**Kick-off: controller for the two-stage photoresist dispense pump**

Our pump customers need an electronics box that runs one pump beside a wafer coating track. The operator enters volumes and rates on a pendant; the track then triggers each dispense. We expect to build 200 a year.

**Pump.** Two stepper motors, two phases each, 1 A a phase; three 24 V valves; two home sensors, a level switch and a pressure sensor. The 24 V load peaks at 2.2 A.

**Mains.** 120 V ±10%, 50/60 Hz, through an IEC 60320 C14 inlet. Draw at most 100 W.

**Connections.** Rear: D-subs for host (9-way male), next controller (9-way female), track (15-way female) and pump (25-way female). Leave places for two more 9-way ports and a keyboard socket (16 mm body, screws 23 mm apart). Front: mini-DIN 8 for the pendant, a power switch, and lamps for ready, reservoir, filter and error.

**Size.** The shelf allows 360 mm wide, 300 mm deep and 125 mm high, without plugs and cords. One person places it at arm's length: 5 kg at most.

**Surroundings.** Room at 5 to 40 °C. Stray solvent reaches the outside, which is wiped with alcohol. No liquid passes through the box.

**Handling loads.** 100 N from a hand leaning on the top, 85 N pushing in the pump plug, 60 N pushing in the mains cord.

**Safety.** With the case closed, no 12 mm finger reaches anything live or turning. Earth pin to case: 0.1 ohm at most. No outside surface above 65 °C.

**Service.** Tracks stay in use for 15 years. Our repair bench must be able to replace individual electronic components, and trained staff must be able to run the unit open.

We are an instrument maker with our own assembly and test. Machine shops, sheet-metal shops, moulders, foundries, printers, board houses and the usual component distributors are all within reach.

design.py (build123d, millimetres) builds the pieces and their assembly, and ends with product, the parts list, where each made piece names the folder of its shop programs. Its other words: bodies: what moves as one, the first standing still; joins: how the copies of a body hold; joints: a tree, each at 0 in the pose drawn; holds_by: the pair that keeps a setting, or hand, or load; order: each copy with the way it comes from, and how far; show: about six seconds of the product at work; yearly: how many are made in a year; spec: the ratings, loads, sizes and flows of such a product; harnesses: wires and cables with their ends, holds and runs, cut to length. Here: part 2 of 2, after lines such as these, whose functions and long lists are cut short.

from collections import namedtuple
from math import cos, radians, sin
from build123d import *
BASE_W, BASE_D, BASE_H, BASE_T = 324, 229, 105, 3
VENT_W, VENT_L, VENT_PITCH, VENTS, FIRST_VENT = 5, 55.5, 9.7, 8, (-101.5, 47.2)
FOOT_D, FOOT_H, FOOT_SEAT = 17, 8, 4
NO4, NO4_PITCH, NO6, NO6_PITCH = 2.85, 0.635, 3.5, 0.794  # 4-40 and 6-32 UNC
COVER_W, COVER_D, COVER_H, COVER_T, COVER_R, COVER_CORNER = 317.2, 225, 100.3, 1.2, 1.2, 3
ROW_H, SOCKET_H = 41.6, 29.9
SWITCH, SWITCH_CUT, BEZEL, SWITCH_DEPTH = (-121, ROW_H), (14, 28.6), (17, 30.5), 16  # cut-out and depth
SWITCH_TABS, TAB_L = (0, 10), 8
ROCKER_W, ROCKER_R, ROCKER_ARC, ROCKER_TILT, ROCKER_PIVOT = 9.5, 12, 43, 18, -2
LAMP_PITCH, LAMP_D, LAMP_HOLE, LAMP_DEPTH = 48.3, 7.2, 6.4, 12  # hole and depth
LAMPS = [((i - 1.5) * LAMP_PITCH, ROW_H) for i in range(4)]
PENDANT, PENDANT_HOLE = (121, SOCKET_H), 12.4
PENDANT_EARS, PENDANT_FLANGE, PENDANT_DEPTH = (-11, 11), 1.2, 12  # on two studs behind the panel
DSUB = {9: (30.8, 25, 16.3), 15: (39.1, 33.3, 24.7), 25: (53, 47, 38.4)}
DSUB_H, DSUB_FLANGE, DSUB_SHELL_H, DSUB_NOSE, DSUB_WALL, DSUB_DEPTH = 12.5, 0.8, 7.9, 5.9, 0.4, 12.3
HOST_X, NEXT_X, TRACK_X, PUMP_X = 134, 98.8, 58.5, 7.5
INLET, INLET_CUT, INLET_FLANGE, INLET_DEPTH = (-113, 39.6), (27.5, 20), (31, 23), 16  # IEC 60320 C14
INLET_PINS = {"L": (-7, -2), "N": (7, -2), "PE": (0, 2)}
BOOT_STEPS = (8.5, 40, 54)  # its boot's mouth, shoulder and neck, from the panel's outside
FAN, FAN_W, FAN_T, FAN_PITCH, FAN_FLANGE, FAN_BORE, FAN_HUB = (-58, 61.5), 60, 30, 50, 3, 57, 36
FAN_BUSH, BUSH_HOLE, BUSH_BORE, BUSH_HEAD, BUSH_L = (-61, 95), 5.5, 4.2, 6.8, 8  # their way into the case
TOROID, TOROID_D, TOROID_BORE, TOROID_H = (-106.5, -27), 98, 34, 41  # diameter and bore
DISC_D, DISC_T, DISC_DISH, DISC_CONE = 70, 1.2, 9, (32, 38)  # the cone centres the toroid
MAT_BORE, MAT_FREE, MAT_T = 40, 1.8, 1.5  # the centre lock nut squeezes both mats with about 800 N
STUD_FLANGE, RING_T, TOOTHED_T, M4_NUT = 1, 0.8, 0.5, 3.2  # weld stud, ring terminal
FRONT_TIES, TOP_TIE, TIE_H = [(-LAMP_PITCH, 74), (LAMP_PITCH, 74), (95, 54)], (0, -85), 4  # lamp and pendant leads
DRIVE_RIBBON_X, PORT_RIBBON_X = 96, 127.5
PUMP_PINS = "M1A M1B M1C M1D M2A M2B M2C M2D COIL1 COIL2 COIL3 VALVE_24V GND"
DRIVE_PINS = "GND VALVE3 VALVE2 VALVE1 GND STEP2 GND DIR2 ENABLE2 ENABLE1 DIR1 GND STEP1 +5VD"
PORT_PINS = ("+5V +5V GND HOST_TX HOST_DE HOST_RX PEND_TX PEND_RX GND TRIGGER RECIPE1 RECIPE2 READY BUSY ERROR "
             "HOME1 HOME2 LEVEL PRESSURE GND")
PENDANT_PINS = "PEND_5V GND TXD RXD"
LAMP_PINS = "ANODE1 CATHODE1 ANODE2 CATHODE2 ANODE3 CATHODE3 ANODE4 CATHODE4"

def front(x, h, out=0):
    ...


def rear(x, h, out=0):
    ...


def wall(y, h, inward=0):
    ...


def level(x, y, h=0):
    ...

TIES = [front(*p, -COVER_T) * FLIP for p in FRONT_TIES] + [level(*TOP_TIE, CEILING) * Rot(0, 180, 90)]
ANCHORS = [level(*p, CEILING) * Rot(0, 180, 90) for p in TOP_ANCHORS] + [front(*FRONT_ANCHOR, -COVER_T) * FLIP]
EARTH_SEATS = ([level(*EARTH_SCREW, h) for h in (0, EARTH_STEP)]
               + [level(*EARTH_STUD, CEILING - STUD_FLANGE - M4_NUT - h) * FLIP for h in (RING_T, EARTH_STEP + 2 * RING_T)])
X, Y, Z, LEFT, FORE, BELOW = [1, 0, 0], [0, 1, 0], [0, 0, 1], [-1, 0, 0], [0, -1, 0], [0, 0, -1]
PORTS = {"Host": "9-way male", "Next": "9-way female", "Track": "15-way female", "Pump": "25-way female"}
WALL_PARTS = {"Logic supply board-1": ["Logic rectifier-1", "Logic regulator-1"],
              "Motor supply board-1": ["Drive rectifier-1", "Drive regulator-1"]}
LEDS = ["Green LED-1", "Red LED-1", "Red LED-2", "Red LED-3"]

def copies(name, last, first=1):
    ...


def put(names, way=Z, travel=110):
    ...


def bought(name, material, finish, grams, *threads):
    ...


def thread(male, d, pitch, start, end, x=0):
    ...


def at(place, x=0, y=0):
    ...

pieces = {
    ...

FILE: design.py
    "Bridge chip": bought("DMOS full bridge L6203, Multiwatt 11", "epoxy", "black plastic", 5),
    "Regulator pad": bought("insulating thermal pad TO-220, self-adhesive", "silicone", "grey rubber", 0.1),
    "Chip pad": bought("insulating thermal pad Multiwatt, self-adhesive", "silicone", "grey rubber", 0.2),
    "Insulating bush": bought("shoulder washer TO-220, M3", "PPS-GF40", "black plastic", 0.1),
}
for port, kind in PORTS.items():
    unit, span = f"D-sub {kind}, right-angle, for boards", DSUB[int(kind.split("-")[0])][1]
    pieces[f"{port} shell"] = bought(unit, "steel DC01", "nickel", 3)
    pieces[f"{port} connector"] = bought(unit, "PBT-GF30 V0", "black plastic", 7,
                                         *[thread(False, NO4, NO4_PITCH, -DSUB_FLANGE, -DSUB_FLANGE - 5, x) for x in (-span / 2, span / 2)])


def spot(x, y, h):
    return at(level(x, y, h))


def plug(board, ref, **more):
    return {"board": f"{board} board-1", "ref": ref, **more}


def end(copy, by, place, out, **more):
    return {"on": copy, "by": by, "at": place, "out": out, **more}


def pin_for_pin(nets, size, colours, amps, step=1):
    """step is 2 at the mains plugs, which have no middle pin."""
    return [[net, f"a.{i + 1}", f"b.{step * i + 1}", f"{size} {colours[i % len(colours)]}", amps] for i, net in enumerate(nets.split())]


def link(name, after, a, b, way, **content):
    return {"name": name, "after": after, "ends": {"a": a, "b": b}, "runs": [["a", *way, "b"]], **content}


def ribbon(nets):
    cores = [[net, str(pin), str(pin), "grey", 0.1] for pin, net in enumerate(nets.split(), 1)]
    return [{"kind": f"ribbon {len(cores)}-way", "from": "a", "to": "b", "cores": cores}]


def winding(angle):
    """Leads that leave the top of the transformer, outside its washer"""
    return end("Transformer-1", "lead", at(level(*TOROID, MAT_T + TOROID_H) * Rot(0, 0, angle), DISC_D / 2 + 5), Z)


def inlet_tab(pin):
    return end("Mains inlet-1", "spade 6.3", at(rear(*INLET, -INLET_DEPTH - TAB_L), *INLET_PINS[pin]), FORE)


def ring(on, seat, out, under=1):
    """The first or second ring terminal under the toothed washer of that seat."""
    place = EARTH_SEATS[seat] * Pos(0, 0, -under * RING_T)
    return end(on, "ring M4", at(place), out, row=list(place.z_axis.direction))


def sleeved(*way):
    return {"via": list(way), "cover": "sleeve"}


def tie(name, places, n, bundle=5):
    return {"tie": f"{name}-{n}", "at": at(places[n - 1] * Pos(0, 0, TIE_H + bundle / 2)), "along": list(places[n - 1].x_axis.direction)}


harnesses = [
    link("Primary", "Barrier screw-1", winding(15), plug("Mains", "J2", keyed="the only 3-way housing of its series"), [105, spot(-40, 0, 72)],
         wires=pin_for_pin("L_LOAD N_LOAD", "AWG20", ("black", "white"), 1, step=2)),
    link("30 V winding", "Barrier screw-1", winding(50), plug("Motor supply", "J1"), [105, spot(-66, 35, 70)],
         wires=pin_for_pin("AC1 AC2", "AWG18", ("red",), 3.3)),
    link("9 V winding", "Barrier screw-1", winding(70), plug("Logic supply", "J1"), [150, spot(-85, 35, 74), spot(-66, 80, 72)],
         wires=pin_for_pin("AC1 AC2", "AWG22", ("yellow",), 0.8)),
    link("5 V lead", "Interface screw-1", plug("Logic supply", "J2"), plug("Interface", "J9"), [70, spot(-36, 75, 50)],
         wires=pin_for_pin("+5V GND", "AWG22", ("red", "black"), 0.5)),
    link("24 V lead", "Processor standoff-1", plug("Motor supply", "J2"), plug("Drive", "J1"), [130, spot(15, 39, 78)],
         wires=pin_for_pin("+24V GND", "AWG20", ("orange", "black"), 2.2)),
    link("Pump loom", "Processor standoff-1", plug("Drive", "J2"), plug("Interface", "J6"), [110, spot(38, 56, 78)],
         wires=pin_for_pin(PUMP_PINS, "AWG24", ("brown", "orange", "yellow", "blue"), 1)),
    link("Drive ribbon", "Processor screw-1", plug("Processor", "J2", exit=Y), plug("Drive", "J3", exit=Y), [70, spot(DRIVE_RIBBON_X, 56, 71)],
         cables=ribbon(DRIVE_PINS)),
    link("Port ribbon", "Processor screw-1", plug("Processor", "J1", exit=Y), plug("Interface", "J5", exit=Y), [100, spot(PORT_RIBBON_X, 74, 56)],
         cables=ribbon(PORT_PINS)),
    # What follows is wired in the cover, and leaves it at the front as three leads. They are long enough for the cover to lie
    # on its top 30 mm before the base: there they are plugged, the bond is bolted to the floor, and the unit can run open
    {"name": "Mains", "after": "Earth nut-3",  # a third lead in the fan's sleeve earths its frame
     "ends": {"b": plug("Mains", "J1", fitted_in_place=True), "floor": ring("Earth screw-1", 1, X),
              "live": inlet_tab("L"), "neutral": inlet_tab("N"),
              "fan": end("Fan frame-1", "lead", at(rear(*FAN_BUSH, -BUSH_L - 1)), FORE),
              **{f"tab{n}": end("Power switch-1", "flag 6.3", at(front(*SWITCH, -SWITCH_DEPTH - TAB_L / 2), 3.2, y), X)
                 for n, y in enumerate(SWITCH_TABS, 1)},
              "frame": ring("Cover earth stud-1", 3, X) | {"fitted_in_place": True}, "bond": ring("Cover earth stud-1", 3, FORE, under=2)},
     "holds": {"fork": {"at": spot(-26, -66, 70), "along": [0, -1, -2]}, "branch": {"at": spot(-108, -12, 90), "along": Y},
               "neck": {"at": at(rear(*INLET, -BOOT_STEPS[2]), 0, -2), "along": Y},
               **{f"tie{n}": tie("Tie anchor", ANCHORS, n, bundle) for n, bundle in enumerate((4, 6, 7, 8), 1)}},
     "runs": [["b", 37, "fork"], ["fork", 100, spot(-30, -88, 45), spot(-42, -90, 15), "floor"],
              sleeved("fork", 185, spot(-22, -42, 88), spot(-42, -22, 82), spot(-62, -50, 76), spot(-70, -100, 62), "tie4",
                      74, spot(-108, -103, 64), spot(-122, -85, 86), "tie3", 52, "branch", 26, "tie2", 82, "neck"),
              sleeved("tie2", 88, "tie1", 24, "fan"), ["neck", 20, "live"], ["neck", 20, "neutral"],
              ["tie4", 40, "tab1"], ["tie4", 35, "tab2"], ["tie3", 44, "bond"], ["branch", 24, "frame"]],
     "wires": [["L", "live.1", "b.1", "AWG18 black", 1], ["N", "neutral.1", "b.9", "AWG18 white", 1],
               ["L_FUSED", "tab1.1", "b.3", "AWG20 black", 1], ["L_SWITCHED", "tab2.1", "b.5", "AWG20 brown", 1],
               ["L_LOAD", "fan.1", "b.7", "AWG22 black", 0.05], ["N_LOAD", "fan.2", "b.11", "AWG22 black", 0.05],
               ["PE", "fan.3", "frame.1", "AWG22 green-yellow", 0], ["PE", "bond.1", "floor.1", "AWG18 green-yellow", 0]]},
    link("Inlet earth", "Seat nut-1", inlet_tab("PE"), ring("Cover earth stud-1", 2, Y), [115, spot(-114, 55, 43)],
         wires=pin_for_pin("PE", "AWG18", ("green-yellow",), 0)),
    {"name": "Lamps", "after": "Fan nut-1",
     "ends": {"b": plug("Processor", "J3", fitted_in_place=True),
              **{f"lamp{n}": end(led, "lead", at(front(*p, -LAMP_DEPTH)), Y) for n, (led, p) in enumerate(zip(LEDS, LAMPS), 1)}},
     "holds": {name: tie("Tie mount", TIES, n) for name, n in (("left", 1), ("right", 2), ("top", 4))},
     "runs": [["lamp1", 65, "left", 65, "top"], ["lamp2", 85, "top"], ["lamp3", 85, "top"], ["lamp4", 65, "right", 65, "top"],
              sleeved("top", 240, spot(25, -62, 92), spot(70, -50, 91), spot(65, -8, 91), spot(20, -10, 90), spot(4, -35, 82), "b")],
     "wires": [[net, f"lamp{i // 2 + 1}.{i % 2 + 1}", f"b.{i + 1}", f"AWG26 {('red', 'black')[i % 2]}", 0.02]
               for i, net in enumerate(LAMP_PINS.split())]},
    {"name": "Pendant", "after": "Fan nut-1",
     "ends": {"a": end("Pendant socket-1", "solder", at(front(*PENDANT, -COVER_T - PENDANT_DEPTH)), Y, pitch=1.8, row=X),
              "b": plug("Interface", "J7")},
     "holds": {"tie": tie("Tie mount", TIES, 3)},
     "runs": [sleeved("a", 60, "tie", 200, spot(55, -92, 60), spot(50, -86, 86), spot(95, -86, 88), "b")],
     "wires": pin_for_pin(PENDANT_PINS, "AWG26", ("red", "black", "white", "blue"), 0.1)},
]


def earth_nut(n, way=Z):
    return put(f"Earth washer-{n}", way, 25), put(f"Earth nut-{n}", way, 25)


order = [
    {"put": ["Base-1"]},
    put("Earth screw-1", BELOW, 20), *earth_nut(1),
    put(copies("Foot", 4), BELOW, 10), put(copies("Foot screw", 4), BELOW, 20), put(copies("Foot nut", 4)),
    put(copies("Low standoff", 10) + copies("Floor standoff", 14)), put(copies("Floor screw", 24), BELOW, 20),
    put(copies("Cover rail", 2)), put(copies("Rail screw", 4), BELOW, 20),
    put("Transformer mat-1"), put("Transformer-1"), put("Transformer mat-2"), put("Centre bolt-1", BELOW, 65),
    put("Dished washer-1"), put("Centre nut-1"), put(copies("Regulator pad", 2), X, 10),
    {"group": "5 V", "steps": [{"put": ["Logic supply board-1"]}, put(WALL_PARTS["Logic supply board-1"])]},
    {"group": "24 V", "steps": [{"put": ["Motor supply board-1"]}, put(WALL_PARTS["Motor supply board-1"])]},
    *[{"put": [group], "path": [[2, 0, 0], [0, 0, 110]]} for group in ("@5 V", "@24 V")], put(copies("Supply screw", 6)),
    put(copies("Insulating bush", 2), X, 10), put(copies("Wall washer", 4), LEFT, 10),
    put(copies("Wall screw", 4), LEFT, 20), put(copies("Wall nut", 4), X, 10),
    put("Mains board-1"), put(copies("Barrier standoff", 4)), put("Mains barrier-1"), put(copies("Barrier screw", 4)),
    {"group": "interface", "steps": [
        {"put": ["Interface board-1"]}, *[put([f"{port} connector-1", f"{port} shell-1"]) for port in PORTS],
        put(copies("Jack screw", 6), Y, 15), put(copies("Drive standoff", 4)), put(copies("Stack screw", 4), BELOW, 10)]},
    put("@interface"), put(copies("Port screw", 8)), put(copies("Interface screw", 6)),
    {"group": "drive", "steps": [
        {"put": ["Drive board-1"]}, put(copies("Heat sink", 2)), put(copies("Sink screw", 4), BELOW, 10),
        # the chips are soldered only once their screws are tight
        put(copies("Chip pad", 4), Y, 5), put(copies("Bridge chip", 4)),
        put(copies("Insulating bush", 6, 3), Y, 10), put(copies("Chip screw", 4), Y, 15)]},
    put("@drive"), put(copies("Processor standoff", 4)), put("Processor board-1"), put(copies("Processor screw", 4)),
    {"group": "cover", "steps": [
        {"put": ["Cover-1"]}, put(["Cover earth stud-1", *copies("Weld stud", 3)], BELOW), put(copies("Weld stud", 6, 4), Y, 20),
        put([*copies("Tie mount", 3), "Tie anchor-4"], Y, 20), put(["Tie mount-4", *copies("Tie anchor", 3)], BELOW),
        put(copies("Anchor nut", 3), BELOW), put("Anchor nut-4", Y, 20),
        put(["Power switch-1", "Switch rocker-1"], FORE, 30), put(LEDS, FORE, 20),
        put(["Pendant shell-1", "Pendant socket-1"], Y, 20), put(copies("Pendant nut", 2), Y, 20), put(["Mains inlet-1", "Lead bush-1"], Y, 30),
        put(copies("Port blank", 2) + ["Keyboard blank-1"], FORE, 20), put(copies("Blank screw", 6), Y, 10), put(copies("Blank nut", 6), FORE, 10),
        put(["Fan frame-1", "Fan rotor-1"], Y, 20), put("Finger guard-1", Y, 10),
        put(copies("Fan screw", 4), Y, 45), put(copies("Fan nut", 4), FORE, 10),
        put("Seat nut-1", BELOW), *earth_nut(3, BELOW), *earth_nut(4, BELOW),
        put("Inlet boot-1", FORE, 18)]},  # it waits on the three leads until they are on their tabs
    *earth_nut(2),
    # with its front raised, the cover's window is hooked over the D-subs; then it swings down
    {"put": ["@cover"], "turn": {"at": at(rear(0, 0)), "axis": LEFT, "angle": 7}, "path": [[0, 7, 0], [0, 0, 110]]},
    put(copies("Cover screw", 2), FORE, 15), put(copies("Cover screw", 4, 3), Y, 15),
    put(["Host plug-1", "Host plug shell-1"], Y, 15), put(copies("Plug screw", 2), Y, 25),
]

product = {
    "name": "Photoresist dispense pump controller",
    "yearly": 200,
    "pieces": pieces,
    "bodies": {"case": ["Base-1"], "rocker": ["Switch rocker-1"], "rotor": ["Fan rotor-1"]},
    "joins": [
        ["Inlet boot-1", "Mains inlet-1", "press"],
        ["Pendant socket-1", "Pendant shell-1", "crimp"],  # as sold
        *[[stud, "Cover-1", "weld"] for stud in ["Cover earth stud-1", *copies("Weld stud", 6)]],
        *[[mount, "Cover-1", "glue"] for mount in copies("Tie mount", 4)],
        *[[part, "Cover-1", "snap"] for part in ["Power switch-1", "Mains inlet-1", "Lead bush-1", *LEDS]],
        *[[part, board, "solder"] for board, parts in WALL_PARTS.items() for part in parts],
        *[[chip, "Drive board-1", "solder"] for chip in copies("Bridge chip", 4)],
        *[[f"{port} connector-1", "Interface board-1", "solder"] for port in PORTS],
    ],
    "joints": [
        {"name": "power", "type": "hinge", "on": "case", "moves": "rocker", "at": at(front(*SWITCH, ROCKER_PIVOT)), "axis": LEFT,
         "range": [0, 2 * ROCKER_TILT], "holds_by": ["Power switch-1", "Switch rocker-1"]},
        {"name": "fan", "type": "hinge", "on": "case", "moves": "rotor", "at": at(rear(*FAN, FAN_T / 2)), "axis": FORE},  # blows outward
    ],
    "harnesses": harnesses,
    "order": order,
    "show": [{"move": {"power": 2 * ROCKER_TILT}, "seconds": 0.8}, {"light": True, "seconds": 1},
             {"move": {"fan": 2880}, "seconds": 4, "steady": True}],
    "spec": {"volts": 120, "watts": 80, "ip": 20, "range_c": [5, 40], "grams": 4500, "size": [None, None, FOOT_H + BASE_H],
             "vacuum": [], "wetted": [],
             # a cord and a 25-way plug pushed in, and a hand that leans on the top
             "loads": [{"on": "Mains inlet-1", "newtons": 60, "way": FORE, "at": at(rear(*INLET))},
                       {"on": "Pump connector-1", "newtons": 85, "way": FORE, "at": at(rear(PUMP_X, SOCKET_H))},
                       {"on": "Cover-1", "newtons": 100, "way": BELOW, "at": spot(0, 0, COVER_H)}],
             # air comes in at all the slots of both walls
             "flows": [{"of": "air", "in": at(wall(*FIRST_VENT, -BASE_T / 2)), "out": at(rear(*FAN, FAN_T - 1), 0, -FAN_HUB / 2 - 5)}],
             "mates": [["Mains inlet-1", "IEC 60320 C14"], ["Pendant socket-1", "mini-DIN 8"],
                       *[[f"{port} connector-1", f"D-sub {kind}"] for port, kind in PORTS.items()]]},
}
